We want a palm-sized flying saucer toy for our own range: a caged mini quadcopter that a child of eight or older tosses into the air and plays with by hand, plus a small one-button infrared remote to start and stop it. It should back away from a hand 50 to 100 mm off, on any side or underneath, and stop when turned over. Plan on 500,000 sets a year. Keep the craft within 125 mm across, 52 mm tall and 40 g. It needs 0.11 hours of hover, so 6.6 minutes, on no more than 9 W, and a full recharge within an hour from the 5 V USB lead we already stock. That lead ends in a straight 2.0 x 0.6 mm barrel plug with a 6 mm round grip.

It'll be flown indoors and it'll hit furniture and floors. It has to survive an 850 mm fall onto a hard floor, and a flat hand mustn't be able to touch a blade from any direction. Parents should be able to change a broken blade without tools. The remote should fit within 25 x 45 x 12 mm. Its cell has to sit behind screws, and those screws must stay with the cover when undone. Marketing wants a metallic gold saucer and a yellow remote.

We're a plastics moulder with our own toolroom, and we buy in motors, cells and electronics. Our mould tools open and shut in a straight line, with no side slides, so please design around that. Final assembly is hand work at benches with no soldering irons, so anything soldered has to arrive that way.

---

**What 40 g and 9 W allow**

I start with lift, because everything else hangs from it. I budget 34 g flying. A cage over the rotors costs air, and I allow a fifth of the lift for it, so each rotor must make 34 / 0.8 / 4 = 10.6 g in hover.

The rotors stand on a circle of 29.4 mm radius, which puts neighbours 41.6 mm apart. Propellers 34.6 mm across leave 7 mm between tips, and their outer tips reach 46.7 mm from the centre. With the cage at 55 mm radius, that leaves just over 3 mm to the rim's posts. A 40 mm propeller on the same circle would reach 49.4 mm and all but touch them.

I could use the full 125 mm. But cage and frame, about 13 g by estimate, would grow with area to some 17 g. Hover power goes with mass to the power 1.5 over propeller diameter, so the bigger propellers only win back what the extra mass costs. I stay at 110 mm, which also suits a small hand better.

Ideal power for 0.104 N through a 34.6 mm disc is 0.7 W. A small moulded propeller manages a bit over half of that ideal, so I need about 1.26 W at the shaft: 0.4 mN m at 30,000 rpm. A 6 x 15 mm coreless motor turns that directly. It gives 0.62 mN m per ampere after 0.08 A of friction, so hover takes about 0.75 A at 2.7 V. Chopped down from the cell's 3.7 V, the four motors draw 4 x 0.75 x 2.7 / 3.7 = 2.2 A, and the electronics bring that to 2.3 A. A third guard ring and deep stays add 0.2 g and shade 1% more of the rotors, which makes it 2.35 A. Gearing would let a slower propeller work, but it adds a wheel, a shaft and bearings four times over. At full throttle, 38,500 rpm needs 2.5 V of back-EMF plus 1.2 A through 1 ohm, which is the cell's 3.7 V. Lift rises with speed squared, so I count on 1.5 to 1.6 times the weight. Two propellers turn each way, or the craft couldn't hold its heading.

**The cell sets the middle**

A single 300 mAh pouch, 22 x 20 x 10 mm and 7 g, gives 0.3 Ah / 2.35 A = 7.7 minutes if drained flat, and 6.6 minutes on 86% of that. Its diagonal is 29.7 mm and the tub's bore is about 30.7 mm at the floor, so a pouch 2 mm longer won't go in. A 500 mAh cell would add nearly 5 g and cut full-throttle lift to 1.4 times the weight at best. Flat pads stop the pouch on four sides with 0.3 mm of play. A 4 mm foam pad, squeezed to 2.7 mm under the board, holds it down.

The charge socket stands beside the cell with its axis 12.6 mm above the floor. The stock plug's 6 mm grip then tops out at 15.6 mm, and the lowest guard ring's underside is at 15.8 mm. That is tight, but raising the ring would bring it nearer the blades.

**Three gold mouldings, all straight-pull**

The airframe is ABS, because it takes paint and snaps well: a lower frame, a centre cover and a top cage. One closed shell would need slides and could never be opened.

The lower frame carries everything. Its tub is 33.4 mm across. Four arms run to motor sockets whose feet are the craft's feet. Three guard rings, a hoop and the rim lie outside. Each motor is pushed into a tapered bore that closes to 5.92 mm on a 6.0 mm can, so only the last few millimetres grip. Windows at the socket's foot let air to the brushes. Openings in the tub's wall are notches from above, which tongues on the cover close, so no slide is needed.

The cover traps the motors under four collars and holds the board down. Four 1.4 x 5 screws from below pull it onto the arms.

The cage is a 1.1 mm lattice with four 2.8 mm ribs and 1.15 mm bars between them. Screws at the rim would hold it, but then a parent needs a driver to change a blade. Instead, four pegs and four tongues locate it and eight hooks hold it. Each hook catches by 0.45 mm and bends about 1.2% on its way in. The hooks end in tabs under the rim, and pinching a pair frees them. Steel reaches each hook's ledge through the lattice.

Propellers are PP, which bends in a crash where ABS would snap. They press onto the 0.8 mm shaft. A dot on the clockwise blades matches a dot on their arms.

**Seeing a hand**

Four 940 nm emitters sit in dark grey tubes at the ends of the spokes and one looks down. A receiver beside each emitter would see best. But that puts three more wires and a bigger plug on every spoke, four times over. I use one 38 kHz receiver in the tub's floor, which has to hear all five echoes and the remote. Its dome stands 1.8 mm out of the tub, and two studs meet the floor before it does. The price is uneven range: side echoes reach it at a grazing angle or off the floor, and the tub shades the far side.

**Board and wires**

The 0.8 mm board sits on four pedestals, located by two pins and keyed by a tab. Motors, side emitters and cell arrive with plugs crimped on, and these press into nine sockets on top. Motor leads rise in a duct beside each socket and run inside the arms. A resettable fuse per motor opens on a stall. A slide switch drives a master MOSFET, so it never carries the 5 A of full throttle.

**The remote**

It is two yellow ABS shells, 20 x 39.4 mm and 9.25 mm thick over the bezel. The button could be a loose cap, but a tongue cut from the front shell saves a piece. Its neck is 1.0 mm thick and bends 1.6 degrees to give the switch its 0.2 mm. The front is heat-staked over the board. The back is the CR1220 cell's cover, with two waisted screws that stay in it.

**Assembly and service**

Cell and pad go into the frame, then motors, then the side tubes from below. The board drops in, nine plugs go home, and the cover is screwed on. Propellers and cage come last, so a blade change undoes only the cage.

**Check against the brief**

The model that follows doesn't yet have the closer top lattice that I call for under the blades, and that holds up its release.

- Size: met, 110 mm across and 46 mm tall against 125 and 52 mm.
- Mass: met at 34 g as drawn, with 6 g left under the limit for the closer lattice; to be confirmed on the scales.
- Hover of 0.11 h: still open. As drawn it takes 86% of capacity, and the closer lattice will take more of the cell than that: at the full 9 W, 0.11 x 9 / 3.7 = 0.27 Ah, or 89%. To be tested.
- Power: 2.35 A x 3.7 V = 8.7 W as drawn, which leaves 0.3 W for the closer lattice. By the power of 1.5 above, 2% more mass or lost lift, some 0.8 g, spends it all, so the 9 W is open until the new cage is worked out and tested.
- Recharge: 0.3 Ah / 0.45 A = 40 minutes plus the taper; to be tested.
- Stock charging lead: met at nominal sizes, with only 0.2 mm under the lowest ring; to be tried on the first mouldings. If the grip rubs, that ring's underside must go up to the 16.2 mm of the other two.
- 850 mm fall: to be tested, and my main worry. The energy is 0.034 x 9.81 x 0.85 = 0.28 J, or 28 N on average over a 10 mm stop. A stay of 1.7 x 2.9 mm with 14 mm of lever to the rim would yield near 2.4 mm³ x 42 MPa / 14 mm = 7 N, and three together would bear only 21 N. So the stays are 4.1 mm deep there, which gives 4.7 mm³ x 42 MPa / 14 mm = 14 N. At the socket they are 5 mm deep, and with 21.5 mm of lever they yield near 14 N there too. Three together bear about 41 N, but one alone still can't take the blow: the hoop, the rings and neighbouring stays must share it. Stiffer stays also stop the craft shorter, and over 7 mm the average is already 40 N. A springy stop also peaks near twice its average, 56 N even over 10 mm, which is beyond those three stays. So the share of hoop and rings has to be worked out, and the stays deepened to match, before drop tests settle the depth.
- Flat hand kept off the blades: met for a palm laid on any side, as the blades turn over 7 mm inside the faces it rests on. A small fingertip is another matter, and from above it's missed: the 8.6 mm probe for children over three will pass the widest openings of the top lattice, which are 9 mm and more. Underneath, two guard rings would leave gaps of 10.8 mm at best. So there are three, 0.8 mm thick to spare lift, and the gaps are 7.5 to 8.4 mm. The side windows are 7.2 mm high. Before release, closer lattice bars must bring the top under 8.6 mm as well, also where it curves down to the rim. That costs some lift and mass, so the bars' layout, hover time and power have to be worked out together. The whole cage then needs a finger-probe test.
- Sensing at 50 to 100 mm: to be tested on every side, for the reason above. A side that falls short needs a receiver of its own, wires and all.
- Toss start, start and stop by remote, and stop when inverted: to be tested. A gyroscope alone can't sense a toss, so the board has a chip that combines it with an accelerometer, which may cost slightly more. The firmware is still to be written.
- Blade change without tools: no step calls for one, but the pinch on the tabs and the pull on the propeller are to be tested by hand.
- Remote's size and captive screws: met, 20 x 39.4 x 9.25 mm against 25 x 45 x 12 mm, and the screws' threads can't slip back through the cover.
- Colours: met with yellow plastic and gold paint, which has to be ordered as a metallic.
- Straight-pull tools: met. No soldering at the bench: met, provided that our two diode sleeves and the remote's cell contacts go to the board supplier for fitting.
- 500,000 a year: moulded, stamped and bought pieces suit it; line rate to be tested.

One more weak spot: the cell's plug is rated 5 A and full throttle draws just that, so the firmware, once written, has to limit full throttle to 2 seconds in any 10.

design.py (build123d, millimetres) builds the pieces and their assembly, and ends with product, the parts list, where each made piece names the folder of its shop programs. Its other words: bodies: what moves as one, the first standing still; joins: how the copies of a body hold; joints: a tree, each at 0 in the pose drawn; holds_by: the pair that keeps a setting, or hand, or load; flexible: thin and springy; followers: pushed along until they touch; cables: drawn only; order: each copy with the way it comes from, and how far; show: about six seconds of the product at work; set: formed after fitting; beside: lies by the product; limbs: a latch, tab or flap that bends as part of its piece; yearly: how many are made in a year; spec: the ratings, loads, sizes and flows of such a product; drives: what moves each axis; balances: it walks, flies, swims or balances. Part 1 of 2:

FILE: design.py
"""Caged hand-sensing mini quadcopter with its one-button infrared remote."""

from math import asin, atan2, cos, degrees, radians, sin, sqrt, tan

from build123d import *


WALL = 1.0  # of the airframe's mouldings
DRAFT, SEAT_DRAFT = 1, 0.6  # the less on deep seats, pegs, hooks and sleeves
SHUT_OFF = 2.2  # draft of windows and notches in which a mould shuts steel on steel
LEAD_IN, INSIDE_CORNER = 0.3, 0.3
PRESS = 0.05  # a moulded seat is so much under the bought part that it grips
AXES = (0, 90, 180, 270)  # bearings of the main ribs, spokes and side sensors
DIAGONALS = (45, 135, 225, 315)  # bearings of the arms and motors

# Top cage
CAGE_R = 55
TOP_Z = 46
CROWN_R = 160
CROWN_EDGE = 48.2  # the crown runs into the shoulder here
SHOULDER_R = 10
LATTICE_T = 1.1
DISC_R = 10.6
RIB_W = 2.8
BAR_W = 1.15
FORK = 22.5  # bearing of the bars on which the chevrons fork
STAR = (11.6, 20.5)  # radii of the star round the disc: on a diagonal, on a main rib
FORK_START = 14.9
CHEVRONS = ((27.3, 39.4, 36.5), (38.1, 55, 52.3))  # radii: fork, end on a main rib, end on a diagonal
PAD_R, PAD_W = 50, 7.2  # foot of a main rib
WINDOW_CORNER = 0.3

# Rim
RIM_T = 1.4  # carries the melt from the gates round the frame
RIM_Z = (22.7, 32.7)
RIM_WINDOW_Z = (24, 31.2)
RIM_CORNER = 1.4
PLATE_W = 10.6
SEAM_Z = 29.7
POST_R, POST_D = 52.4, 3.8
PEG_D, PEG_L, PEG_PLAY = 1.7, 2.9, 0.15
PEG_BOSS_D = 2.3
POST_FLOOR_Z = 26.6
POST_VENT_D, POST_VENT_R, POST_VENT_Z = 1.0, 52.7, 22  # the hole in a post's slanted foot
POST_RIB_R, POST_RIB_W = 50, 1.3  # a rib runs down the inside of a post
GUSSET_R, GUSSET_Z, GUSSET_BLEND = 41, 19.2, 2  # and blends into a low wedge on the stay, which bears a fall on the rim
WEB_T = 1.6
TONGUE_W, TONGUE_T, TONGUE_PLAY = 2.4, 1.15, 0.15  # on the axes a tongue lies behind the plate
HOOK_SPAN, HOOK_SIDE, HOOK_T = (51.4, 53), 3.85, 1.6  # and on each side of it a hook: along the axis, to its back
HOOK_BARB, HOOK_NOSE, HOOK_PLAY = 0.6, 1.6, 0.15
TAB_Z, TAB_T = 19.4, 1.1  # a hook ends under the rim in a tab; two fingers pinch a pair of them to free the cage
CATCH_R, CATCH_T, CATCH_Z = 52, 1.25, 23.7  # the rib behind the plate that a hook snaps under; it starts outside the hoop below it

# Lower frame
DECK_Z = 18
GUARD_RINGS, GUARD_T = ((32.9, 16.2), (41.9, 15.8), (24.6, 16.2)), 0.8  # radius, underside; the wire slots lie between the first two, and no gap passes a finger probe of 8.6
HOOP_R, HOOP_T, HOOP_Z = 51.2, 1.05, (17.3, 18.4)
STRUT_W = 3
SPOKE_W, SPOKE_Z = 3, 16
GROOVE_W, GROOVE_Z = 1.1, 17
WIRE_SLOT, WIRE_SLOT_W = (33.5, 38.6), 1.7  # passes a side sensor's plug on edge
STAY_W, STAY_Z = 1.7, (13, 15.2)  # underside at the socket, at the hoop; about equally strong all along
TUB_R, TUB_Z, TUB_CORNER = 16.7, 2.8, 2
TUB_T = 1.1
ARM_SIDE = ((13, 6.6), (19, 4.2), (28, 3.2))  # along the arm, half width
ARM_Z = 14
ARM_FLOOR_T = 1.25
SOCKET_D, SOCKET_Z = 8.1, 4.6
MOTOR_SEAT_D = 5.92  # at the foot of the drafted bore, where it grips the can
FOOT_D = 3.9
VENT_W, VENT_Z = 3.1, 9.2  # the two outer windows at a socket's foot
INLET_W, INLET_Z = 2.6, 8  # the inward one lets the leads into their duct
DUCT_W, DUCT_OUT = 1.4, 4.3  # the motor leads' way up
CHEEK_GAP, CHEEK_SPAN, CHEEK_Z = 5.3, (43, 48.5), 12.1
CHEEK_T, RAIL_Z = 1.25, 16.6
STOP_T, STOP_Z, STOP_PLAY = 1.3, 15, 0.2  # shuts the diode in its tube
BARB, BARB_Z, BARB_PLAY = 0.5, 13.2, 0.1  # a square ledge under each of the tube's flats
CELL_STOP_Z, CELL_PLAY = 10, 0.3  # flat pads stop the pouch on all four sides
CELL_END_STOP_W, CELL_SIDE_STOP_W, CELL_SIDE_STOP_AT = 10, 4.6, 6
GUARD_STUD_D, GUARD_STUD_Z, GUARD_STUD_AT = 1.3, 0.5, 3.6  # two studs meet the floor before the receiver's lens does

# Centre cover
COVER_Z = (18.1, 21.3)
COVER_EDGE = 0.8
COVER_BLEND = 3
DOME_R, DOME_Z = 11.8, (21.6, 23.5)
EYE_D = 4.6
DOME_SLOTS, DOME_SLOT_W, DOME_SLOT_ARC = (5.3, 7.9, 10.4), 1.1, 50
DECK_SLOT_R, DECK_SLOT_W, DECK_SLOT_ARC = 14, 1.7, 31
ARM_SLOTS, ARM_SLOT_W = ((17.3, 3), (19.5, 2.4)), 0.8  # radius, length
DOME_RIB_W, DOME_RIB_H = 0.9, 0.25
COLLAR_Z, COLLAR_EYE_D, COLLAR_PLAY = 22.3, 4.6, 0.1
COLLAR_SLOT_W, COLLAR_SLOT_Z = 1.1, 19.8
MARK_D, MARK_H, MARK_ARM_R, MARK_BLADE_R = 1.2, 0.2, 23.6, 6  # a dot on the clockwise blades, and on the arms that take them

# Screws: 1.4 x 5 thread-forming pan heads
SCREW_D, SCREW_L, SCREW_HEAD_D, SCREW_HEAD_H = 1.4, 5, 2.7, 1.15
PILOT_D, CLEARANCE_D, BOSS_D = 1.1, 1.7, 3
SCREW_R, BOSS_Z = 22.2, 15.4

# Drives: 615 coreless motors, 6 x 15 can with a 0.8 shaft
ROTOR_R = 29.4
MOTOR_D, MOTOR_L, MOTOR_Z = 6, 15, 6.3
SHAFT_D, SHAFT_L = 0.8, 5.2
CAN_T, END_CAP_H, LID_T = 0.25, 2.2, 0.8
MAGNET_D, MAGNET_Z = 4.3, (4.6, 12.6)
STEM_D, STEM_Z, BUSH_L, BUSH_PLAY, END_PLAY = 1.8, 4, 1.2, 0.04, 0.05
COIL_D, COIL_T, COIL_Z, COIL_FLOOR_T = 5.2, 0.3, (2.8, 13), 0.8
COMMUTATOR_D, BRUSH_ROOM_D, BRUSH_ROOM_Z = 1.4, 2.4, 1
PROP_Z, PROP_R = 22.7, 17.3
HUB_D, HUB_H, CAP_D, CAP_H = 3.2, 4.5, 2.4, 5.3
BLADE_Z = 3.1  # above the hub's underside
BLADE_T, BLADE_EDGE_T, BLADE_CAMBER = 0.8, 0.35, 0.3
BLADE_SPAN = 3.6  # half width of the twisted sheet that a blade is cut from
BLADE_ANGLES = ((0.6, 38), (4, 34), (8, 27), (12, 21), (18, 16))  # radius, pitch angle
BLADE_OUTLINE = ((0.9, 1.1), (5, 2.1), (10, 2.8), (14, 2.7), (16.4, 1.6), (PROP_R, -0.1), (16.4, -1.9), (14, -3.0), (10, -3.1), (5, -2.3), (0.9, -1.1))

# Infrared parts: T-1 (3 mm) flangeless packages
DIODE_D, DIODE_L, LEAD_W, LEAD_PITCH = 3, 5.3, 0.4, 2.54
SIDE_LEAD_L = 2
SENSOR_Z = 14.4
TUBE_D, TUBE_SPAN, TUBE_EYE_D, TUBE_RECESS = 5.2, (43.2, 49.5), 2.6, 1.0
LUG_D, LUG_R, LUG_OUT = 1.4, 45.5, 3.5
FLAT_BACK = 1  # the tube's two flats end so far behind its nose
DOWN_R, DOWN_BEARINGS = 12.8, (337.5, 157.5)  # emitter, receiver
DOWN_TIP_Z = (3.8, 1)  # the emitter is shaded; the receiver's dome stands out under the tub, where echoes from the sides graze it
SLEEVE_D, SLEEVE_PLAY, SLEEVE_END_PLAY = 4.7, 0.3, 0.1
POCKET_D, LEG_SLOT = 3.15, (3.05, 1.1)  # for a T-1 package and its legs

# Flight board and cell
BOARD_R, BOARD_T, BOARD_Z = 15.1, 0.8, 16.6
EAR_W, EAR_R, PIN_R, PIN_D, PIN_HOLE_D, PEDESTAL_D = 3.4, 18.4, 16.7, 1.3, 1.6, 2.4
PIN_Z = 19.4  # the pins hold the board while it still rides on the unsqueezed foam
CLAMP_SPAN, CLAMP_W = (14.8, 15.8), 1.0
LEG_HOLE_D = 0.7
CELL_SIZE, CELL_CORNER, CELL_BEARING = (22, 20, 10), 1, 67.5  # 102020 pouch, 2 longer with its protection circuit
FOAM_SIZE, FOAM_CORNER = (10, 10, 4), 1
SWITCH_BEARING, SWITCH_R, SWITCH_SIZE, SWITCH_TRAVEL = 108, 12.1, (2.6, 6.7, 1.4), 1.5  # PCM12 slide switch
KNOB_L, KNOB_W, KNOB_H = 1.5, 1.3, 0.8
SWITCH_PEG_D, SWITCH_PEG_PITCH, SWITCH_HOLE_D = 0.75, 3, 0.9
SLIDER_R, SLIDER_W, SLIDER_Z, SLIDER_PLAY = 15.3, 6.2, (14.8, 16.4), 0.2
GRIP_W, GRIP_OUT, SWITCH_NOTCH_W = 2, 18.2, 4.2
JACK_BEARING, JACK_SPAN, JACK_W, JACK_H = 73.5, (12.7, 19), 4.2, 5.7  # it stands beside the cell, cradled in the tub's wall
JACK_Z = 12.6  # a plug with a grip of 6 passes under all the guard rings, however long it is
JACK_NOSE_D, JACK_NOSE_L, JACK_LEGS_R, JACK_PLAY = 3.2, 1.2, (13.1, 15), 0.15
PLUG_D, PLUG_PIN_D = 2.0, 0.6  # DC barrel plug 2.0 x 0.6

# Keyed plugs, pressed from above into sockets on the board's top; their leads leave outward
LEAD_SOCKET, LEAD_PLUG_PITCH, LEAD_SOCKET_R = (4.3, 4.2, 1.4), 1.2, 14  # JST ACH, 2 A: motors and side sensors; r of its mouth
CELL_SOCKET, CELL_PLUG_PITCH, CELL_SOCKET_R = (5.6, 5.4, 2.4), 2.2, 7.8  # 2.2 pitch, 5 A
CELL_LEAD_BEARING = CELL_BEARING + 180
CELL_NOTCH_W, CELL_NOTCH_R = 3.8, 13.5  # the cell's leads come up past the board's edge
SOCKET_WALL, SOCKET_FLOOR, PLUG_KEY = 0.5, 0.3, 0.8

REMOTE_AT = (39, -58)
REMOTE_OUTLINE = ((0, -19.8), (8.5, -17.5), (10, -15.6), (10, 14.6), (7.9, 17), (2.4, 19.7))  # right half
REMOTE_H, REMOTE_SEAM, REMOTE_WALL = 9, 4.9, 1.0
LIP_T, LIP_H, LIP_PLAY = 1.0, 1.0, 0.15  # the back's lip lies inside the front's wall
REMOTE_CORNER, REMOTE_EDGE = 1.6, 0.8
BUTTON_Y, BUTTON_R, NECK_W, NECK_Y = 9.7, 3.7, 2.4, 4.4
SLIT_W, SLIT_FLARE = 0.4, 0.35
NECK_T = 1.0
BEZEL_R, BEZEL_H = 7.1, 0.25
BEZEL_SLOT_R, BEZEL_SLOT_W, BEZEL_SLOT_ARC, BEZEL_SLOT_FIRST = 6.4, 0.5, 17, 110
PANEL_HALF, PANEL_Y, PANEL_BOW, PANEL_H = 8.4, (-15.9, 0), 1, 0.2
CAPTIVE_L, WAIST_D, WAIST_L, WEB_HOLE_D = 6.5, 1.0, 3.7, 1.15  # the back's two screws stay in it when undone
REMOTE_SCREW_Z, WELL_D = 1.25, 3.1
REMOTE_BOSS_D, REMOTE_BOSS_Z, BOSS_HOLE_D = 3.4, 2.3, 3.9
REMOTE_PINS = ((-5.2, 12), (5.2, 12), (-5.2, 2.4), (5.2, 2.4))  # heat-staked over the board
STUD_D, STUD_HOLE_D, STUD_SEAT_D, STAKE_D, STAKE_H = 1.2, 1.4, 1.9, 2.6, 0.5
REMOTE_PROP_Y = 8.6  # a post of the back bears the board under the button
REMOTE_PLAY = 0.25
COIN_D, COIN_T, COIN_Y = 12.5, 2, -7  # CR1220
COIN_RIB_L, COIN_LEAD_IN = 2.5, 1.2
CONTACT_T, CONTACT_W, CONTACT_BEND, CONTACT_X = 0.25, 3, 0.9, 6.55
CONTACT_LEGS, CONTACT_TURNS = (2.55, 4, 0.8, 0.7), (-90, -32, 64)  # leg, blade, ramp, lip, and the bends between them
CONTACT_TOP, CONTACT_SLOT = 1.2, (3.7, 0.6)  # the leg is soldered in a plated slot
TACT_SIZE, PLUNGER_D, PLUNGER_H, TACT_TRAVEL = (4.2, 2.8, 1.4), 1.6, 0.5, 0.2
TACT_Y, PIP_D = 11.4, 1.4  # near the button's free end, to spare its neck
REMOTE_DIODE_Y = 14

RIM_IN = CAGE_R - RIM_T
HOOK_LEDGE_Z = CATCH_Z - HOOK_PLAY
CATCH_SIDE = HOOK_SIDE + HOOK_PLAY + CATCH_T / 2
FLOOR_Z = TUB_Z + TUB_T
BOARD_TOP = BOARD_Z + BOARD_T
MOTOR_TOP = MOTOR_Z + MOTOR_L
SIDE_DIODE_R = TUBE_SPAN[1] - TUBE_RECESS - DIODE_L
EMITTER_Z, RECEIVER_Z = (z + DIODE_L for z in DOWN_TIP_Z)
SLEEVE_L = BOARD_Z - SLEEVE_END_PLAY - TUB_Z
JACK_NOTCH_W = JACK_W + 2 * JACK_PLAY
# bearing, width, floor, draft, and where the cover's tongue ends
NOTCHES = ((JACK_BEARING, JACK_NOTCH_W, BOARD_Z - JACK_H - JACK_PLAY, SHUT_OFF, BOARD_TOP + 0.1), (SWITCH_BEARING, SWITCH_NOTCH_W, SLIDER_Z[0] - SLIDER_PLAY, 3, BOARD_Z))
REMOTE_BOARD_TOP = REMOTE_SEAM + BOARD_T
REMOTE_CEILING = REMOTE_H - REMOTE_WALL
LIP_INSET = REMOTE_WALL + LIP_PLAY + LIP_T
# The screws' bosses flank the coin cell, and guide it under its contact
REMOTE_SCREWS = [(0, COIN_Y + way * ((COIN_D + REMOTE_BOSS_D) / 2 + REMOTE_PLAY)) for way in (1, -1)]
BUTTON_SWING = round(degrees(TACT_TRAVEL / (TACT_Y - NECK_Y)), 2)
UP = (Align.CENTER, Align.CENTER, Align.MIN)
DOWN = (Align.CENTER, Align.CENTER, Align.MAX)


def polar(r, bearing, side=0):
    """The point r out along a bearing, and side to the left of it."""
    c, s = cos(radians(bearing)), sin(radians(bearing))
    return (r * c - side * s, r * s + side * c)


def at(r, bearing, z=0):
    """A place r out along a bearing, its x pointing outward."""
    return Location((*polar(r, bearing), z), (0, 0, bearing))


def lean(height, draft=DRAFT):
    return height * tan(radians(draft))


def facing_down(z):
    return Plane((0, 0, z), x_dir=(1, 0, 0), z_dir=(0, 0, -1))


def turned(section):
    """A solid of revolution about z, from the corners (r, z) of its section."""
    with BuildPart() as solid:
        with BuildSketch(Plane.XZ):
            Polygon(*section, align=None)
        revolve(axis=Axis.Z)
    return solid.part


def ring(r0, r1, z0, z1):
    return turned([(r0, z0), (r1, z0), (r1, z1), (r0, z1)])


def post(d, z0, z1, draft=DRAFT):
    """A round post from its root at z0 to its tip at z1, where it is d across."""
    return turned([(0, z0), (d / 2 + lean(abs(z1 - z0), draft), z0), (d / 2, z1), (0, z1)])


def bore(d, mouth, end, lead_in=LEAD_IN, draft=0):
    """A hole with a lead-in at its mouth."""
    inward = lead_in if end > mouth else -lead_in
    return turned([(0, mouth), (d / 2 + lead_in / 2, mouth), (d / 2, mouth + inward), (d / 2 - lean(abs(end - mouth) - lead_in, draft), end), (0, end)])


def rib(x0, x1, w, z0, z1, draft=DRAFT):
    """A rib along x from its root at z0, where it is w wide, to z1; drafted all round."""
    with BuildPart() as solid:
        with BuildSketch(Plane.XY.offset(z0) if z1 > z0 else facing_down(z0)):
            with Locations(((x0 + x1) / 2, 0)):
                Rectangle(x1 - x0, w)
        extrude(amount=abs(z1 - z0), taper=draft)
    return solid.part


def prism(section, x0, x1):
    """A bar along x, from the corners (y, z) of its section."""
    with BuildPart() as solid:
        with BuildSketch(Plane.YZ.offset(x0)):
            Polygon(*section, align=None)
        extrude(amount=x1 - x0, dir=(1, 0, 0))
    return solid.part


def around(shape, bearings, r=0):
    return [at(r, b) * shape for b in bearings]


# ---------------------------------------------------------------- top cage


def dome(inset, z0):
    """All that lies under the crown and its shoulder, inset from their outer face, down to z0."""
    slope = asin(CROWN_EDGE / CROWN_R)
    crown = Vector(0, TOP_Z - CROWN_R)
    shoulder = crown + Vector(sin(slope), cos(slope)) * (CROWN_R - SHOULDER_R)
    edge = shoulder + Vector(sin(slope), cos(slope)) * (SHOULDER_R - inset)
    apex = (0, TOP_Z - inset)
    foot = (shoulder.X + sqrt((SHOULDER_R - inset) ** 2 - (z0 - shoulder.Y) ** 2), z0)
    with BuildPart() as solid:
        with BuildSketch(Plane.XZ):
            with BuildLine():
                RadiusArc(apex, edge, CROWN_R - inset)
                RadiusArc(edge, foot, SHOULDER_R - inset)
                Polyline(foot, (0, z0), apex)
            make_face()
        revolve(axis=Axis.Z)
    return solid.part


def lattice_windows():
    """The openings between the top cage's bars in plan, from one main rib to the next."""
    bars = [(polar(DISC_R - 1, 45), polar(CAGE_R + 1, 45))]
    for main, fork in ((0, FORK), (90, 90 - FORK)):
        bars.append((polar(STAR[0], 45), polar(STAR[1], main)))
        bars.append((polar(FORK_START, fork), polar(CAGE_R + 1, fork)))
        for knee, on_rib, on_diagonal in CHEVRONS:
            bars.append((polar(knee, fork), polar(on_rib, main)))
            bars.append((polar(knee, fork), polar(on_diagonal, 45)))
    pad = [(PAD_R, 0), (PAD_R, PAD_W / 2 - 0.5), (PAD_R + 1.5, PAD_W / 2), (CAGE_R + 1, PAD_W / 2), (CAGE_R + 1, 0)]
    with BuildSketch() as windows:
        Circle(CAGE_R)
        with Locations((RIB_W / 2, RIB_W / 2)):
            Rectangle(CAGE_R, CAGE_R, align=Align.MIN, mode=Mode.INTERSECT)
        Circle(DISC_R, mode=Mode.SUBTRACT)
        Polygon(*pad[::-1], align=None, mode=Mode.SUBTRACT)
        Polygon(*[(y, x) for x, y in pad], align=None, mode=Mode.SUBTRACT)
        for a, b in bars:
            run = Vector(b) - Vector(a)
            with Locations(Location(a, degrees(atan2(run.Y, run.X)))):
                Rectangle(run.length, BAR_W, align=(Align.MIN, Align.CENTER), mode=Mode.SUBTRACT)
        short = [v for e in windows.edges() if e.length < 1.5 for v in e.vertices()]
        fillet([v for v in windows.vertices() if v not in short and Vector(v).length < RIM_IN], WINDOW_CORNER)
    return windows.sketch


def rim_windows():
    """Cutters of the eight windows between the rim plates."""
    low, high = RIM_WINDOW_Z
    half = CAGE_R * sin(radians(FORK) - PLATE_W / 2 / CAGE_R)
    with BuildPart() as window:
        with BuildSketch(Plane.YZ.offset(CAGE_R - 6)) as outline:
            waist = half + lean(SEAM_Z - low)
            Polygon((-half, low), (half, low), (waist, SEAM_Z), (waist, high), (-waist, high), (-waist, SEAM_Z), align=None)
            fillet([v for v in outline.vertices() if abs(v.Y - SEAM_Z) > 0.1], RIM_CORNER)
        extrude(amount=7)
    return around(window.part, [b + FORK for b in AXES + DIAGONALS])


def hook(hand):
    """Hangs beside the foot of a main rib; its barb lies under a window of the lattice and points away from the rib."""
    ledge, nose = HOOK_LEDGE_Z, HOOK_LEDGE_Z - HOOK_NOSE
    front, barb, slant = HOOK_SIDE - HOOK_T, HOOK_SIDE + HOOK_BARB, lean(TOP_Z - ledge, SEAT_DRAFT)
    back = HOOK_SIDE - 0.15
    tab = [(back - TAB_T, TAB_Z), (back - LEAD_IN, TAB_Z), (back, TAB_Z + 2 * LEAD_IN), (HOOK_SIDE, nose)]
    section = [(front - slant, TOP_Z), (front, nose), *tab, (barb, ledge - 0.5), (barb, ledge), (HOOK_SIDE, ledge), (HOOK_SIDE - slant, TOP_Z)]
    with BuildPart() as solid:
        add(prism([(hand * y, z) for y, z in section], HOOK_SPAN[0] - 1, HOOK_SPAN[1] + 1))
        add(rib(HOOK_SPAN[0] - slant, HOOK_SPAN[1] + slant, PLATE_W, TOP_Z, TAB_Z - 1, SEAT_DRAFT), mode=Mode.INTERSECT)
    return solid.part


def hook_way():
    """The room over a pair of barbs, open upward; it nicks the inner edge of the hoop."""
    tip = HOOK_LEDGE_Z - 0.1
    flare = lean(TOP_Z - tip, SHUT_OFF) + 0.05
    return rib(HOOK_SPAN[0] - flare, HOOK_SPAN[1] + flare, 2 * (HOOK_SIDE + HOOK_BARB + flare), TOP_Z, tip, SHUT_OFF)


def make_top_cage():
    windows = lattice_windows()
    hoop_z = RIM_WINDOW_Z[1]
    tip, shoulder = SEAM_Z - PEG_L, SEAM_Z + 0.1
    back = RIM_IN - TONGUE_PLAY
    with BuildPart() as openings:
        extrude(Pos(0, 0, RIM_Z[1]) * windows, amount=TOP_Z, dir=(0, 0, 1))
    with BuildPart() as stubs:
        add(ring(RIM_IN + 0.05, CAGE_R - 0.08, SEAM_Z, hoop_z))
        add(rim_windows(), mode=Mode.SUBTRACT)
        add(ring(RIM_IN + 0.05, RIM_IN + 0.6, hoop_z, hoop_z + 1))
    with BuildPart() as peg:
        add(post(PEG_BOSS_D, TOP_Z, shoulder, 0.7))
        add(turned([(0, shoulder), (PEG_D / 2, shoulder), (PEG_D / 2 - lean(PEG_L - LEAD_IN, SEAT_DRAFT), tip + LEAD_IN), (PEG_D / 2 - LEAD_IN, tip), (0, tip)]))
        add(rib(0, CAGE_R - RIM_T / 2 - POST_R, WEB_T, TOP_Z, shoulder, 0.7))
    with BuildPart() as tongue:
        add(turned([(back - TONGUE_T - lean(TOP_Z - tip), TOP_Z), (back - TONGUE_T, tip), (back - 0.2, tip), (back - 0.05, tip + 0.4), (back + 0.02, shoulder), (RIM_IN + 0.5, shoulder), (RIM_IN + 0.5, TOP_Z)]))
        add(rib(0, 2 * CAGE_R, TONGUE_W + 2 * lean(TOP_Z - SEAM_Z), TOP_Z, tip), mode=Mode.INTERSECT)
    with BuildPart() as joints:
        add(around(peg.part, DIAGONALS, POST_R))
        add([*around(tongue.part, AXES), *around(hook(1), AXES), *around(hook(-1), AXES)])
        add(dome(LATTICE_T / 5, hoop_z) + ring(0, CAGE_R, DECK_Z, hoop_z), mode=Mode.INTERSECT)
    with BuildPart() as cage:
        add(dome(0, hoop_z))
        add(dome(LATTICE_T, hoop_z), mode=Mode.SUBTRACT)
        add(around(openings.part, AXES), mode=Mode.SUBTRACT)
        add(around(hook_way() - rib(0, 2 * CAGE_R, PAD_W, 0, TOP_Z, 0), AXES), mode=Mode.SUBTRACT)
        add([stubs.part, joints.part])
    return cage.part


# ---------------------------------------------------------------- lower frame


def arm_plan(inset=0):
    """An arm along x, from within the tub to within the socket."""
    side = [(x, y - inset) for x, y in ARM_SIDE]
    other = [(x, -y) for x, y in side]
    with BuildSketch() as plan:
        with BuildLine():
            ThreePointArc(*side)
            ThreePointArc(*other)
            Line(side[0], other[0])
            Line(side[-1], other[-1])
        make_face()
    return plan.sketch


def arm(inset, z):
    plan = arm_plan(inset)
    with BuildPart() as solid:
        extrude(facing_down(DECK_Z) * plan, amount=DECK_Z - z, taper=2 * DRAFT)
    return solid.part


def tub(inset):
    r, z = TUB_R - inset, TUB_Z + inset
    with BuildPart() as solid:
        with BuildSketch(Plane.XZ) as section:
            Polygon((0, z), (r - lean(DECK_Z - z), z), (r, DECK_Z), (0, DECK_Z), align=None)
            fillet(section.vertices().group_by(Axis.Y)[0].sort_by(Axis.X)[-1], TUB_CORNER - inset)
        revolve(axis=Axis.Z)
    return solid.part


def socket():
    """A motor's socket with its foot, about the motor's axis."""
    r = SOCKET_D / 2
    with BuildPart() as solid:
        with BuildSketch(Plane.XZ) as section:
            Polygon((0, 0), (FOOT_D / 2 - lean(SOCKET_Z), 0), (FOOT_D / 2, SOCKET_Z), (r - lean(DECK_Z - SOCKET_Z, SEAT_DRAFT), SOCKET_Z), (r, DECK_Z), (0, DECK_Z), align=None)
            corners = section.vertices().group_by(Axis.Y)
            fillet(corners[1].sort_by(Axis.X)[-1], 1)
            fillet(corners[0].sort_by(Axis.X)[-1], 0.4)
        revolve(axis=Axis.Z)
    return solid.part


def under_struts(sink=0):
    """All that lies under and outside the middle of the eight slanted struts, or sink below it."""
    mid, deck = (RIM_Z[0] + RIM_WINDOW_Z[0]) / 2 - sink, DECK_Z - sink
    return turned([(0, -20), (2 * CAGE_R, -20), (2 * CAGE_R, mid), (RIM_IN - 0.1, mid), (HOOP_R + HOOP_T / 2, deck), (0, deck)])


def cell_stop(reach, width):
    """A flat pad that faces the cell from reach along x, on a stem to the tub's wall."""
    face = reach + CELL_PLAY - lean(FLOOR_Z - TUB_Z)
    with BuildPart() as stop:
        add(rib(face, face + WALL + 0.2, width, TUB_Z, CELL_STOP_Z))
        add(rib(face + WALL / 2, TUB_R, WALL + 0.2, TUB_Z, CELL_STOP_Z - 1))
        chamfer(stop.faces().sort_by(Axis.Z)[-1].edges().sort_by(Axis.X)[0], LEAD_IN)
    return stop.part


def cell_stops():
    end, side = cell_stop(CELL_SIZE[0] / 2, CELL_END_STOP_W), cell_stop(CELL_SIZE[1] / 2, CELL_SIDE_STOP_W)
    with BuildPart() as stops:
        add(around(end, (0, 180)))
        with GridLocations(2 * CELL_SIDE_STOP_AT, 0, 2, 1):
            add(around(side, (90, 270)))
    return stops.part


def frame_rooms():
    """What is open from above in the lower frame: tub, arm channels, motor bores, wire ways, notches and windows over the barbs."""
    seat, grip = SOCKET_Z + WALL, MOTOR_SEAT_D / 2
    mouth = grip + lean(DECK_Z - MOTOR_Z, SEAT_DRAFT)
    with BuildPart() as channel:
        add(arm(WALL, ARM_Z + ARM_FLOOR_T))
        add(at(ROTOR_R, 0) * post(SOCKET_D - 0.1, ARM_Z, DECK_Z), mode=Mode.SUBTRACT)
        # motor bore with a ledge for the can, and the cored foot under it
        add(at(ROTOR_R, 0) * turned([(0, MOTOR_Z), (grip, MOTOR_Z), (mouth, DECK_Z - LEAD_IN), (mouth + 0.1, DECK_Z), (0, DECK_Z)]))
        add(at(ROTOR_R, 0) * post(MOTOR_D - 1.2, MOTOR_Z, seat, 5))
        add(at(ROTOR_R, 0) * post(FOOT_D - 2 * WALL - 0.2, seat, WALL + 0.2))
        # the leads' duct
        add(rib(ROTOR_R - DUCT_OUT - 0.15, ROTOR_R - 1.5, DUCT_W + 0.2, DECK_Z, seat, 0.6))
        # screw boss and the board's pedestal
        add(at(SCREW_R, 0) * post(BOSS_D + 0.2, ARM_Z, BOSS_Z), mode=Mode.SUBTRACT)
        add(at(PIN_R, 0) * post(PEDESTAL_D, ARM_Z, BOARD_Z), mode=Mode.SUBTRACT)
    with BuildPart() as groove:
        add(rib(TUB_R - 2, WIRE_SLOT[1], GROOVE_W, DECK_Z, GROOVE_Z, 0))
        add(rib(*WIRE_SLOT, WIRE_SLOT_W + 2 * lean(DECK_Z - SPOKE_Z, 3), DECK_Z, SPOKE_Z, 3))
    half, spine = CHEEK_GAP / 2, SPOKE_W / 2
    over_barb = [(spine, DECK_Z), (spine, SENSOR_Z + TUBE_D / 2), (half - BARB - 0.3, BARB_Z), (half, BARB_Z), (half + lean(DECK_Z - BARB_Z, SHUT_OFF), DECK_Z)]
    with BuildPart() as barb_windows:
        for hand in (1, -1):
            add(prism([(hand * y, z) for y, z in over_barb], CHEEK_SPAN[0] - 1, CHEEK_SPAN[1] + 1))
        add(rib(CHEEK_SPAN[0] - 0.6, CHEEK_SPAN[1] + 0.6, 2 * CHEEK_GAP, DECK_Z, CHEEK_Z, 4), mode=Mode.INTERSECT)
    with BuildPart() as rooms:
        add(tub(TUB_T))
        add(at(0, CELL_BEARING) * cell_stops(), mode=Mode.SUBTRACT)
        add(around(channel.part, DIAGONALS))
        add(around(groove.part, AXES))
        add(around(barb_windows.part, AXES))
        for bearing, width, low, slope, _ in NOTCHES:
            add(at(0, bearing) * rib(TUB_R - 2, TUB_R + 0.3 + lean(DECK_Z - low, slope), width + 2 * lean(DECK_Z - low, slope), DECK_Z, low, slope))
    return rooms.part


def socket_vents():
    """Three windows at a socket's foot, open downward."""
    windows = ((60, VENT_W, VENT_Z), (180, INLET_W, INLET_Z), (300, VENT_W, VENT_Z))
    return [at(0, bearing) * rib(FOOT_D / 2 + 0.15, SOCKET_D, width + 0.3, SOCKET_Z - 1, top, 3) for bearing, width, top in windows]


def make_lower_frame():
    low, high = RIM_Z[0], RIM_WINDOW_Z[0]
    hoop_in, hoop_out = HOOP_R - HOOP_T / 2, HOOP_R + HOOP_T / 2
    with BuildPart() as rim:
        add(turned([(RIM_IN, low), (CAGE_R, low), (CAGE_R, high), (CAGE_R - 0.07, SEAM_Z), (RIM_IN + 0.07, SEAM_Z), (RIM_IN, high)]))
        add(rim_windows(), mode=Mode.SUBTRACT)
    with BuildPart() as strut:
        add(turned([(hoop_out, HOOP_Z[0]), (CAGE_R, low), (RIM_IN + 0.5, high), (RIM_IN - 0.1, high), (hoop_in, HOOP_Z[1]), (hoop_in, HOOP_Z[0])]))
        add(rib(0, 2 * CAGE_R, STRUT_W, 0, TOP_Z, 0), mode=Mode.INTERSECT)
    with BuildPart() as gusset:
        with BuildSketch(Plane.XZ) as section:
            Polygon((GUSSET_R, DECK_Z), (POST_R - 1, DECK_Z), (POST_R - 1, SEAM_Z), (POST_RIB_R + 0.3, SEAM_Z), (POST_RIB_R, GUSSET_Z), align=None)
            fillet(section.vertices().group_by(Axis.Y)[1], GUSSET_BLEND)
        extrude(amount=STAY_W, both=True)
        add(prism([(-STAY_W / 2, DECK_Z), (STAY_W / 2, DECK_Z), (POST_RIB_W / 2, SEAM_Z), (-POST_RIB_W / 2, SEAM_Z)], 0, CAGE_R), mode=Mode.INTERSECT)
    with BuildPart() as pillar:
        add(at(POST_R, 0) * post(POST_D, DECK_Z - 1, SEAM_Z, 0.7))
        add(under_struts(0.4), mode=Mode.SUBTRACT)
        add([strut.part, gusset.part])
        add(at(POST_R, 0) * bore(PEG_D + PEG_PLAY, SEAM_Z, POST_FLOOR_Z, draft=SEAT_DRAFT), mode=Mode.SUBTRACT)
        add(at(POST_VENT_R, 0) * (post(POST_VENT_D, HOOP_Z[0], POST_VENT_Z) + post(POST_VENT_D, POST_FLOOR_Z, POST_VENT_Z)), mode=Mode.SUBTRACT)
    with BuildPart() as catches:
        with GridLocations(0, 2 * CATCH_SIDE, 1, 2):
            add(rib(CATCH_R, RIM_IN + 0.5, CATCH_T, CATCH_Z, SEAM_Z, SEAT_DRAFT))
    # a spoke, and at its end the side sensor's holder: a spine with a stop, and two barbed cheeks on rails
    half = CHEEK_GAP / 2
    cheek = [(half, DECK_Z), (half, BARB_Z), (half - BARB, BARB_Z), (half - BARB, BARB_Z - 0.3), (half, CHEEK_Z), (half + CHEEK_T, CHEEK_Z), (half + CHEEK_T + 0.2, DECK_Z)]
    rail = [(half, DECK_Z), (half + 0.02, RAIL_Z), (half + CHEEK_T, RAIL_Z), (half + CHEEK_T + 0.2, DECK_Z)]
    with BuildPart() as holder:
        for hand in (1, -1):
            add(prism([(hand * y, z) for y, z in cheek], CHEEK_SPAN[0] - 1, CHEEK_SPAN[1] + 1))
        add(rib(*CHEEK_SPAN, 2 * CHEEK_GAP, DECK_Z, CHEEK_Z), mode=Mode.INTERSECT)
        add(rib(LUG_R - LUG_D / 2 - 0.1, LUG_R + LUG_D / 2 + 0.1, 2 * CHEEK_GAP, CHEEK_Z, SENSOR_Z + LUG_D / 2 + 0.1), mode=Mode.SUBTRACT)
        for hand in (1, -1):
            add(prism([(hand * y, z) for y, z in rail], GUARD_RINGS[1][0], HOOP_R))
        add(rib(TUB_R - WALL / 2, GUARD_RINGS[0][0], SPOKE_W, DECK_Z, SPOKE_Z, 0))
        add(rib(GUARD_RINGS[0][0], GUARD_RINGS[1][0], WIRE_SLOT_W + 2 * CHEEK_T + 0.1, DECK_Z, SPOKE_Z, 0))  # wider beside the wire slot
        add(rib(GUARD_RINGS[1][0], HOOP_R, SPOKE_W, DECK_Z, SENSOR_Z + TUBE_D / 2, 0))
        add(rib(TUBE_SPAN[0] - STOP_PLAY - STOP_T, TUBE_SPAN[0] - STOP_PLAY, TUBE_EYE_D, DECK_Z, STOP_Z))
    # an arm with its socket, the leads' duct, and the stay from there to the hoop
    with BuildPart() as stay:
        add(rib(ROTOR_R + MOTOR_D / 2, HOOP_R, STAY_W, DECK_Z, STAY_Z[0]))
        split(bisect_by=Plane((HOOP_R, 0, STAY_Z[1]), z_dir=(STAY_Z[0] - STAY_Z[1], 0, HOOP_R - ROTOR_R - SOCKET_D / 2)))
    with BuildPart() as leg:
        add(at(ROTOR_R, 0) * socket())
        add(rib(ROTOR_R - DUCT_OUT - WALL - 0.15, ROTOR_R, DUCT_W + 2 * WALL + 0.3, DECK_Z, INLET_Z - 0.5, 0.6))
        add([at(ROTOR_R, 0) * v for v in socket_vents()], mode=Mode.SUBTRACT)
        add(arm(0, ARM_Z))
        add(stay.part)
        add(at(SCREW_R, 0) * post(CLEARANCE_D, ARM_Z, BOSS_Z, 0), mode=Mode.SUBTRACT)
    rings = [ring(hoop_in, hoop_out, *HOOP_Z), *[ring(r - GUARD_T / 2, r + GUARD_T / 2, z, DECK_Z) for r, z in GUARD_RINGS]]
    pin = turned([(0, BOARD_Z), (PIN_D / 2 + 0.05, BOARD_Z), (PIN_D / 2, PIN_Z - 2 * LEAD_IN), (PIN_D / 2 - 0.15, PIN_Z), (0, PIN_Z)])
    lens = Pos(*polar(DOWN_R, DOWN_BEARINGS[1]))
    with BuildPart() as frame:
        add(tub(0))
        add([*around(leg.part, DIAGONALS), *around(holder.part, AXES), *rings])
        add([lens * stud for stud in around(post(GUARD_STUD_D, FLOOR_Z, GUARD_STUD_Z, 3), (DOWN_BEARINGS[1] + 100, DOWN_BEARINGS[1] - 100), GUARD_STUD_AT)])
        add(frame_rooms(), mode=Mode.SUBTRACT)
        add([rim.part, *around(pillar.part, DIAGONALS), *around(strut.part, AXES), *around(catches.part, AXES), *around(pin, DIAGONALS[::2], PIN_R)])
        add(around(post(SLEEVE_D + SLEEVE_PLAY, TUB_Z, FLOOR_Z + 1, 0), DOWN_BEARINGS, DOWN_R), mode=Mode.SUBTRACT)
    return frame.part


# ---------------------------------------------------------------- centre cover


def cover_plan(inset):
    plan = arm_plan(inset)
    with BuildSketch() as star:
        Circle(TUB_R - inset)
        add(around(plan, DIAGONALS))
        fillet([v for v in star.vertices() if Vector(v).length < TUB_R + 1], COVER_BLEND + inset)
    return star.sketch


def cover_dome(inset, r=DOME_R):
    """The cover's middle, a spherical cap, inset from its outer face."""
    rise = DOME_Z[1] - DOME_Z[0]
    ball = (DOME_R**2 + rise**2) / (2 * rise)
    edge = (r, DOME_Z[1] - ball + sqrt((ball - inset) ** 2 - r**2))
    with BuildPart() as solid:
        with BuildSketch(Plane.XZ):
            with BuildLine():
                RadiusArc((0, DOME_Z[1] - inset), edge, ball - inset)
                Polyline(edge, (r, COVER_Z[0] + 1), (0, COVER_Z[0] + 1), (0, DOME_Z[1] - inset))
            make_face()
        revolve(axis=Axis.Z)
    return solid.part


def cover_room():
    """What is open from below in the cover."""
    low, ceiling = COVER_Z[0], COVER_Z[1] - WALL
    plan = cover_plan(WALL)
    with BuildPart() as room:
        extrude(Pos(0, 0, low) * plan, amount=ceiling - low, dir=(0, 0, 1))
        fillet([e for e in room.edges().group_by(Axis.Z)[-1] if e.geom_type == GeomType.CIRCLE], INSIDE_CORNER)
        add(cover_dome(WALL, DOME_R - 0.5))
        add(around(post(SOCKET_D - 0.2, low, ceiling, 0), DIAGONALS, ROTOR_R), mode=Mode.SUBTRACT)
        add(around(bore(MOTOR_D + COLLAR_PLAY, low, MOTOR_TOP + 0.1), DIAGONALS, ROTOR_R))
        # ways for the motor leads into the collars, and for the sensor leads through the skirt
        add(around(rib(ROTOR_R - DUCT_OUT - 0.5, ROTOR_R, DUCT_W, low, low + 0.6, 0), DIAGONALS))
        add(around(rib(TUB_R - 2, TUB_R + 0.3, SPOKE_W - 0.5, low, low + 1.1, 5), AXES))
    return room.part


def make_centre_cover():
    low, top = COVER_Z
    ceiling = top - WALL
    plan = cover_plan(0)
    with BuildPart() as collar:
        with BuildSketch(Plane.XZ) as section:
            Polygon((0, low), (SOCKET_D / 2, low), (SOCKET_D / 2 - lean(COLLAR_Z - low), COLLAR_Z), (0, COLLAR_Z), align=None)
            fillet(section.vertices().group_by(Axis.Y)[-1].sort_by(Axis.X)[-1], COVER_EDGE)
        revolve(axis=Axis.Z)
        add(around(rib(MOTOR_D / 2 - 0.3, SOCKET_D, COLLAR_SLOT_W + 2 * lean(COLLAR_Z - COLLAR_SLOT_Z, 3), COLLAR_Z, COLLAR_SLOT_Z, 3), (90, 270)), mode=Mode.SUBTRACT)
    with BuildPart() as dome_ribs:
        add(cover_dome(-DOME_RIB_H, DOME_R - 0.2))
        with BuildSketch():
            with PolarLocations(0, 2, 45, 180):
                Rectangle(2 * DOME_R, DOME_RIB_W)
        extrude(amount=TOP_Z, mode=Mode.INTERSECT)
    with BuildPart() as boss:
        add(post(BOSS_D, ceiling, BOSS_Z))
        add(bore(PILOT_D, BOSS_Z, ceiling - 0.2), mode=Mode.SUBTRACT)
    with BuildSketch() as vents:
        Circle(EYE_D / 2)
        for bearing in AXES:
            for r in DOME_SLOTS:
                SlotArc(Edge.make_circle(r, start_angle=bearing - DOME_SLOT_ARC / 2, end_angle=bearing + DOME_SLOT_ARC / 2), DOME_SLOT_W)
            SlotArc(Edge.make_circle(DECK_SLOT_R, start_angle=bearing - DECK_SLOT_ARC / 2, end_angle=bearing + DECK_SLOT_ARC / 2), DECK_SLOT_W)
        for r, length in ARM_SLOTS:
            with PolarLocations(r, 4, 45):
                SlotOverall(length, ARM_SLOT_W, rotation=90)
    with BuildPart() as cover:
        extrude(Pos(0, 0, low) * plan, amount=top - low, dir=(0, 0, 1))
        fillet([e for e in cover.edges().group_by(Axis.Z)[-1] if e.geom_type == GeomType.CIRCLE], COVER_EDGE)
        add(cover_dome(0))
        add(dome_ribs.part)
        add(around(collar.part, DIAGONALS, ROTOR_R))
        add(cover_room(), mode=Mode.SUBTRACT)
        extrude(Pos(0, 0, low) * vents.sketch, amount=DOME_Z[1], dir=(0, 0, 1), mode=Mode.SUBTRACT)
        add(around(post(COLLAR_EYE_D, MOTOR_TOP, COLLAR_Z, 0), DIAGONALS, ROTOR_R), mode=Mode.SUBTRACT)
        add(around(boss.part, DIAGONALS, SCREW_R))
        add(around(post(MARK_D, top, top + MARK_H, 30), DIAGONALS[1::2], MARK_ARM_R))
        # ribs that hold the board down, and tongues that close the notches of switch and socket
        add(around(rib(*CLAMP_SPAN, CLAMP_W, ceiling, BOARD_TOP + 0.05, 0.5), DIAGONALS))
        for bearing, width, floor, slope, end in NOTCHES:
            add(ring(TUB_R - WALL, TUB_R, end, low) & at(0, bearing) * rib(0, CAGE_R, width + 2 * lean(end - floor, slope) - 0.3, 0, TOP_Z, 0))
    return cover.part


# ---------------------------------------------------------------- drives


def blade_line(angle, hand, lift=0, edge_lift=None):
    """Trailing edge, middle and leading edge (y, z) of the twisted sheet at one radius."""
    rise = BLADE_SPAN * tan(radians(angle))
    edge = BLADE_Z - BLADE_CAMBER + (lift if edge_lift is None else edge_lift)
    return [(-hand * BLADE_SPAN, edge - rise), (0, BLADE_Z + lift), (hand * BLADE_SPAN, edge + rise)]


def propeller(hand):
    """hand 1 lifts when it turns anticlockwise seen from above, -1 clockwise."""
    with BuildPart() as blade:
        for r, angle in BLADE_ANGLES:
            slant = 2 * cos(radians(angle))
            upper = blade_line(angle, hand, BLADE_T / slant, BLADE_EDGE_T / slant)
            lower = blade_line(angle, hand, -BLADE_T / slant, -BLADE_EDGE_T / slant)
            with BuildSketch(Plane.YZ.offset(r)):
                with BuildLine():
                    ThreePointArc(*upper)
                    Line(upper[-1], lower[-1])
                    ThreePointArc(*lower[::-1])
                    Line(lower[0], upper[0])
                make_face()
        loft()
        with BuildSketch(Plane.XY.offset(-CAP_H)):
            with BuildLine():
                edge = Spline([(x, hand * y) for x, y in BLADE_OUTLINE])
                Line(edge @ 1, edge @ 0)
            make_face()
        extrude(amount=3 * CAP_H, dir=(0, 0, 1), mode=Mode.INTERSECT)
        if hand < 0:
            add(at(MARK_BLADE_R, 0) * post(MARK_D / 2, BLADE_Z, BLADE_Z + BLADE_T / 2 + 2 * MARK_H, 5))
    with BuildPart() as prop:
        with BuildSketch(Plane.XZ) as section:
            Polygon((0, 0), (HUB_D / 2 - lean(BLADE_Z), 0), (HUB_D / 2, BLADE_Z), (HUB_D / 2, HUB_H), (CAP_D / 2, HUB_H + 0.2), (CAP_D / 2, CAP_H), (0, CAP_H), align=None)
            fillet(section.vertices().group_by(Axis.Y)[-1].sort_by(Axis.X)[-1], 0.4)
        revolve(axis=Axis.Z)
        add(around(blade.part, (0, 180)))
        add(bore(SHAFT_D - PRESS, 0, MOTOR_TOP + SHAFT_L - PROP_Z), mode=Mode.SUBTRACT)  # grips the motor's 0.8 shaft
    return prop.part


def make_propeller_ccw():
    return propeller(1)


def make_propeller_cw():
    return propeller(-1)  # two of the four take the other hand, or it could not hold its heading


def make_motor_stator():
    """Can, end cap with the brushes, and the sleeve with its magnet and two bushes."""
    with BuildPart() as stator:
        Cylinder(MOTOR_D / 2, MOTOR_L, align=UP)
        chamfer(stator.edges().filter_by(GeomType.CIRCLE), LEAD_IN)
        add(post(MOTOR_D - 2 * CAN_T, END_CAP_H, MOTOR_L - LID_T, 0), mode=Mode.SUBTRACT)
        add(post(BRUSH_ROOM_D, BRUSH_ROOM_Z, END_CAP_H, 0), mode=Mode.SUBTRACT)
        add(post(STEM_D, STEM_Z, MOTOR_L - LID_T, 0))
        add(post(MAGNET_D, *MAGNET_Z, 0))
        add(post(SHAFT_D + BUSH_PLAY, STEM_Z, MOTOR_L, 0), mode=Mode.SUBTRACT)
        add(post(1.5 * SHAFT_D, STEM_Z + BUSH_L, MOTOR_L - BUSH_L, 0), mode=Mode.SUBTRACT)
    return stator.part


def make_motor_rotor():
    """Shaft, commutator and ironless cup winding."""
    with BuildPart() as rotor:
        add(post(COIL_D, *COIL_Z, 0))
        add(post(COIL_D - 2 * COIL_T, COIL_Z[0] + COIL_FLOOR_T, COIL_Z[1], 0), mode=Mode.SUBTRACT)
        add(post(COMMUTATOR_D, BRUSH_ROOM_Z + END_PLAY, STEM_Z - END_PLAY, 0))
        add(post(SHAFT_D, COIL_Z[0], MOTOR_L + SHAFT_L, 0))
        chamfer(rotor.edges().sort_by(Axis.Z)[-1], 0.1)
    return rotor.part


# ---------------------------------------------------------------- sensors and electrics


def diode(lead_length, leads=2):
    """A T-1 package that looks along +z from its base at z = 0."""
    with BuildPart() as part:
        Cylinder(DIODE_D / 2, DIODE_L, align=UP)
        fillet(part.edges().sort_by(Axis.Z)[-1], DIODE_D / 2 - 0.05)
        with GridLocations(0, LEAD_PITCH / (leads - 1), 1, leads):
            Box(LEAD_W, LEAD_W, lead_length, align=DOWN)
    return part.part


def make_side_emitter():
    return diode(SIDE_LEAD_L)


def make_down_emitter():
    return diode(BOARD_TOP + 0.3 - EMITTER_Z)


def make_receiver():
    return diode(BOARD_TOP + 0.3 - RECEIVER_Z, 3)


def make_sensor_tube():
    """Looks along +z; its lugs lie at z = 0."""
    back, front = TUBE_SPAN[0] - LUG_R, TUBE_SPAN[1] - LUG_R
    flat = SENSOR_Z - BARB_Z - BARB_PLAY
    with BuildPart() as tube:
        add(turned([(0, back), (TUBE_D / 2 - lean(-back), back), (TUBE_D / 2, 0), (TUBE_D / 2 - lean(front), front - 0.2), (TUBE_D / 2 - lean(front) - 0.2, front), (0, front)]))
        for end in (back, front - FLAT_BACK):
            add(rib(-flat, flat, TUBE_D + 0.04, 0, end, SEAT_DRAFT))
        Cylinder(LUG_D / 2, 2 * LUG_OUT, rotation=(90, 0, 0))
        add(bore(DIODE_D - PRESS, back, front - TUBE_RECESS - 0.7), mode=Mode.SUBTRACT)  # grips a T-1 diode
        add(post(TUBE_EYE_D, 0, front, 0), mode=Mode.SUBTRACT)
    return tube.part


def sleeve(depth):
    """A spacer, shut in between the board and a downward diode's base, that covers the legs; it stands on its mouth at z = 0."""
    with BuildPart() as spacer:
        add(post(SLEEVE_D, SLEEVE_L, 0, SEAT_DRAFT))
        chamfer(spacer.edges().sort_by(Axis.Z)[0], LEAD_IN)
        add(post(POCKET_D, 0, depth, 0), mode=Mode.SUBTRACT)
        with BuildSketch(facing_down(SLEEVE_L)):
            SlotOverall(*(size + 2 * lean(SLEEVE_L - depth, SEAT_DRAFT) for size in LEG_SLOT), rotation=90)
        extrude(amount=SLEEVE_L - depth + 0.1, taper=SEAT_DRAFT, mode=Mode.SUBTRACT)
    return spacer.part


def make_emitter_sleeve():
    return sleeve(EMITTER_Z - TUB_Z)


def make_receiver_sleeve():
    return sleeve(RECEIVER_Z - TUB_Z)


def pair(r, bearing, pitch, count=2):
    """Holes side by side, across a bearing."""
    return [polar(r, bearing, pitch * (k / (count - 1) - 0.5)) for k in range(count)]


SWITCH_HOLES = pair(SWITCH_R, SWITCH_BEARING, SWITCH_PEG_PITCH)
JACK_HOLES = [polar(r, JACK_BEARING) for r in JACK_LEGS_R]
EMITTER_HOLES = pair(DOWN_R, DOWN_BEARINGS[0], LEAD_PITCH)
RECEIVER_HOLES = pair(DOWN_R, DOWN_BEARINGS[1], LEAD_PITCH, 3)
PIN_HOLES = [polar(PIN_R, b) for b in DIAGONALS]


def flight_board_outline():
    """Four ears lie on the frame's pedestals; the tab over the charge socket lets it in one way only."""
    with BuildSketch() as outline:
        Circle(BOARD_R)
        with PolarLocations(0, 2, 45, 180):
            SlotOverall(2 * EAR_R, EAR_W)
        with Locations(at(TUB_R, JACK_BEARING)):
            RectangleRounded(TUB_R, EAR_W, 0.5, align=(Align.MAX, Align.CENTER))
        fillet([v for v in outline.vertices() if abs(Vector(v).length - BOARD_R) < 0.01 and min(abs(v.X), abs(v.Y)) > 1], 0.5)
        with Locations(at(CELL_NOTCH_R, CELL_LEAD_BEARING)):
            RectangleRounded(TUB_R, CELL_NOTCH_W, 0.5, align=(Align.MIN, Align.CENTER), mode=Mode.SUBTRACT)
    return outline.sketch


def make_flight_board():
    outline = flight_board_outline()
    with BuildPart() as board:
        extrude(outline, amount=BOARD_T, dir=(0, 0, 1))
        for d, places in ((LEG_HOLE_D, EMITTER_HOLES + RECEIVER_HOLES + JACK_HOLES), (PIN_HOLE_D, PIN_HOLES), (SWITCH_HOLE_D, SWITCH_HOLES)):
            with Locations(*places):
                Hole(d / 2)
    return board.part


def plug(size, grip=PRESS):
    """Lies in a socket of that size whose mouth is at x = 0, and is so much wider than its seat; one cut corner is its key."""
    length, width, height = size
    with BuildPart() as housing:
        with BuildSketch(Plane.XY.offset(SOCKET_FLOOR)) as plan:
            with Locations((-length / 2, 0)):
                Rectangle(length - 2 * SOCKET_WALL, width - 2 * SOCKET_WALL + grip)
            chamfer(plan.vertices().group_by(Axis.X)[0].sort_by(Axis.Y)[0], PLUG_KEY)
            Rectangle(length / 2, width - 4 * SOCKET_WALL + 0.2, align=(Align.MAX, Align.CENTER))
        extrude(amount=height - SOCKET_FLOOR)
    return housing.part

def plug_socket(size):
    housing = plug(size, 0)
    with BuildPart() as header:
        Box(*size, align=(Align.MAX, Align.CENTER, Align.MIN))
        add(housing, mode=Mode.SUBTRACT)
    return header.part


def make_lead_plug():
    return plug(LEAD_SOCKET)


def make_lead_socket():
    return plug_socket(LEAD_SOCKET)


def make_cell_plug():
    return plug(CELL_SOCKET)


def make_cell_socket():
    return plug_socket(CELL_SOCKET)


def make_switch_body():
    """Hangs under z = 0; its knob looks along +x."""
    with BuildPart() as body:
        Box(*SWITCH_SIZE, align=DOWN)
        with Locations((0.3, 0, -SWITCH_SIZE[2] / 2)):
            Box(SWITCH_SIZE[0], KNOB_W + SWITCH_TRAVEL, KNOB_H + 0.1, mode=Mode.SUBTRACT)
            Box(1.3, KNOB_W + SWITCH_TRAVEL + 2.1, KNOB_H + 0.1, mode=Mode.SUBTRACT)
        with GridLocations(0, SWITCH_PEG_PITCH, 1, 2):
            Cylinder(SWITCH_PEG_D / 2, 0.5, align=UP)
    return body.part


def make_switch_knob():
    with BuildPart() as knob:
        with Locations((0.3, 0, -SWITCH_SIZE[2] / 2)):
            Box(1.2, KNOB_W + 2, KNOB_H)
            Box(SWITCH_SIZE[0] / 2 + KNOB_L - 0.3, KNOB_W, KNOB_H, align=(Align.MIN, Align.CENTER, Align.CENTER))
    return knob.part


def make_switch_slider():
    """Takes the switch's knob in its fork and reaches through the tub's wall, which its shield closes from within."""
    low, high = SLIDER_Z
    face = SWITCH_R + SWITCH_SIZE[0] / 2
    with BuildPart() as slider:
        with BuildSketch(Plane.XY.offset(low)):
            Circle(SLIDER_R)
            with Locations((face + SLIDER_PLAY, 0)):
                Rectangle(GRIP_OUT, SLIDER_W, align=(Align.MIN, Align.CENTER), mode=Mode.INTERSECT)
            with Locations((GRIP_OUT, 0)):
                RectangleRounded(GRIP_OUT - face - 1, GRIP_W, 0.4, align=(Align.MAX, Align.CENTER))
        extrude(amount=high - low)
        add(rib(face, face + KNOB_L + 0.1, KNOB_W - PRESS, high, BOARD_Z - (SWITCH_SIZE[2] + KNOB_H) / 2, 0), mode=Mode.SUBTRACT)
    return slider.part


def make_charge_socket():
    """Hangs under z = 0, its back at x = 0, and takes a 2.0 x 0.6 barrel plug from +x."""
    length = JACK_SPAN[1] - JACK_SPAN[0]
    nose = length + JACK_NOSE_L
    mouth = Plane.YZ.offset(nose).shift_origin((nose, 0, JACK_Z - BOARD_Z))
    with BuildPart() as jack:
        add(rib(0, length, JACK_W, 0, -JACK_H, 0))
        with Locations(mouth):
            Cylinder(JACK_NOSE_D / 2, JACK_NOSE_L, align=DOWN)
            Cylinder(PLUG_D / 2 + 0.05, nose - 0.8, align=DOWN, mode=Mode.SUBTRACT)
        with Locations(mouth.offset(-0.8)):
            Cylinder(PLUG_PIN_D / 2, nose - 1.3, align=DOWN)
        with Locations(*[(r - JACK_SPAN[0], 0) for r in JACK_LEGS_R]):
            Box(LEAD_W, LEAD_W, BOARD_T + 0.3, align=UP)
    return jack.part


def make_cell():
    """Its long edges are rounded and its corners square."""
    with BuildPart() as cell:
        Box(*CELL_SIZE, align=UP)
        fillet(cell.edges().filter_by(Axis.X), CELL_CORNER)
    return cell.part


def make_cell_pad():
    """Between the cell and the board's bare middle; drawn at its free thickness, and squeezed by 30% when fitted."""
    with BuildPart() as pad:
        with BuildSketch():
            RectangleRounded(*FOAM_SIZE[:2], FOAM_CORNER)
        extrude(amount=FOAM_SIZE[2])
    return pad.part


def pan_screw(shank):
    """shank: its corners (r, z) from the tip to the head."""
    with BuildPart() as screw:
        add(turned([*shank, (SCREW_HEAD_D / 2, 0), (SCREW_HEAD_D / 2, 0.65), (0.95, SCREW_HEAD_H), (0, SCREW_HEAD_H)]))
        with Locations((0, 0, SCREW_HEAD_H)):
            for turn in (0, 90):
                Box(1.5, 0.35, 0.6, rotation=(0, 0, turn), align=DOWN, mode=Mode.SUBTRACT)
    return screw.part


def make_screw():
    r = SCREW_D / 2
    return pan_screw([(0, -SCREW_L), (0.15, -SCREW_L), (r, 1.1 - SCREW_L), (r, 0)])


def make_captive_screw():
    """Its thread is turned once through the back's web, in which its waist then runs free."""
    r, waist = SCREW_D / 2, WAIST_D / 2
    return pan_screw([(0, -CAPTIVE_L), (waist, -CAPTIVE_L), (r, LEAD_IN - CAPTIVE_L), (r, -WAIST_L), (waist, -WAIST_L), (waist, 0)])


# ---------------------------------------------------------------- remote


def remote_plan(inset):
    corners = [*REMOTE_OUTLINE, *[(-x, y) for x, y in REMOTE_OUTLINE[:0:-1]]]
    with BuildSketch() as plan:
        Polygon(*corners, align=None)
        if inset:
            offset(amount=-inset, kind=Kind.INTERSECTION)
        fillet(plan.vertices(), max(REMOTE_CORNER - inset, 0.5))
    return plan.sketch


def remote_half(z, side=0):
    """One half of the remote's body from the seam to its face at z; with side, the room inside a side wall so thick."""
    up = z > REMOTE_SEAM
    plan = remote_plan(side)
    with BuildPart() as half:
        extrude(Pos(0, 0, REMOTE_SEAM) * plan, amount=abs(z - REMOTE_SEAM) - (REMOTE_WALL if side else 0), dir=(0, 0, 1 if up else -1))
        draft(half.faces() - half.faces().filter_by(Axis.Z), Plane.XY.offset(REMOTE_SEAM), DRAFT if up else -DRAFT)
        fillet(half.faces().sort_by(Axis.Z)[-1 if up else 0].edges(), INSIDE_CORNER if side else REMOTE_EDGE)
    return half.part


def remote_eye():
    """The opening for the infrared diode, half in each shell."""
    with BuildPart() as eye:
        with BuildSketch(Plane.XZ.offset(-REMOTE_DIODE_Y)):
            with Locations((0, REMOTE_SEAM)):
                Circle(DIODE_D / 2 + 0.3)
        extrude(amount=-8)
    return eye.part


def button_slit():
    """Runs round the button and down both sides of its neck, by which the button stays one with the shell."""
    top, low = REMOTE_H + BEZEL_H, REMOTE_CEILING

    def section(edge):
        return [(edge - SLIT_FLARE / 2, low), (edge + SLIT_W + 1.5 * SLIT_FLARE, low), (edge + SLIT_W, top), (edge, top)]

    side = [(NECK_W / 2 - SLIT_FLARE / 2, low), (NECK_W / 2, top)]
    length = BUTTON_Y - NECK_Y
    along_neck = at(0, 270)
    with BuildPart() as straight:
        for hand in (1, -1):
            add(along_neck * prism([(hand * y, z) for y, z in section(NECK_W / 2)], 0, length))
        add(turned([(0, low), section(BUTTON_R)[0], (BUTTON_R, top), (0, top)]), mode=Mode.SUBTRACT)
    with BuildPart() as slit:
        add(turned(section(BUTTON_R)))
        add(along_neck * prism([*side, *[(-y, z) for y, z in side[::-1]]], 0, length), mode=Mode.SUBTRACT)
        add(straight.part)
    return Pos(0, BUTTON_Y) * slit.part
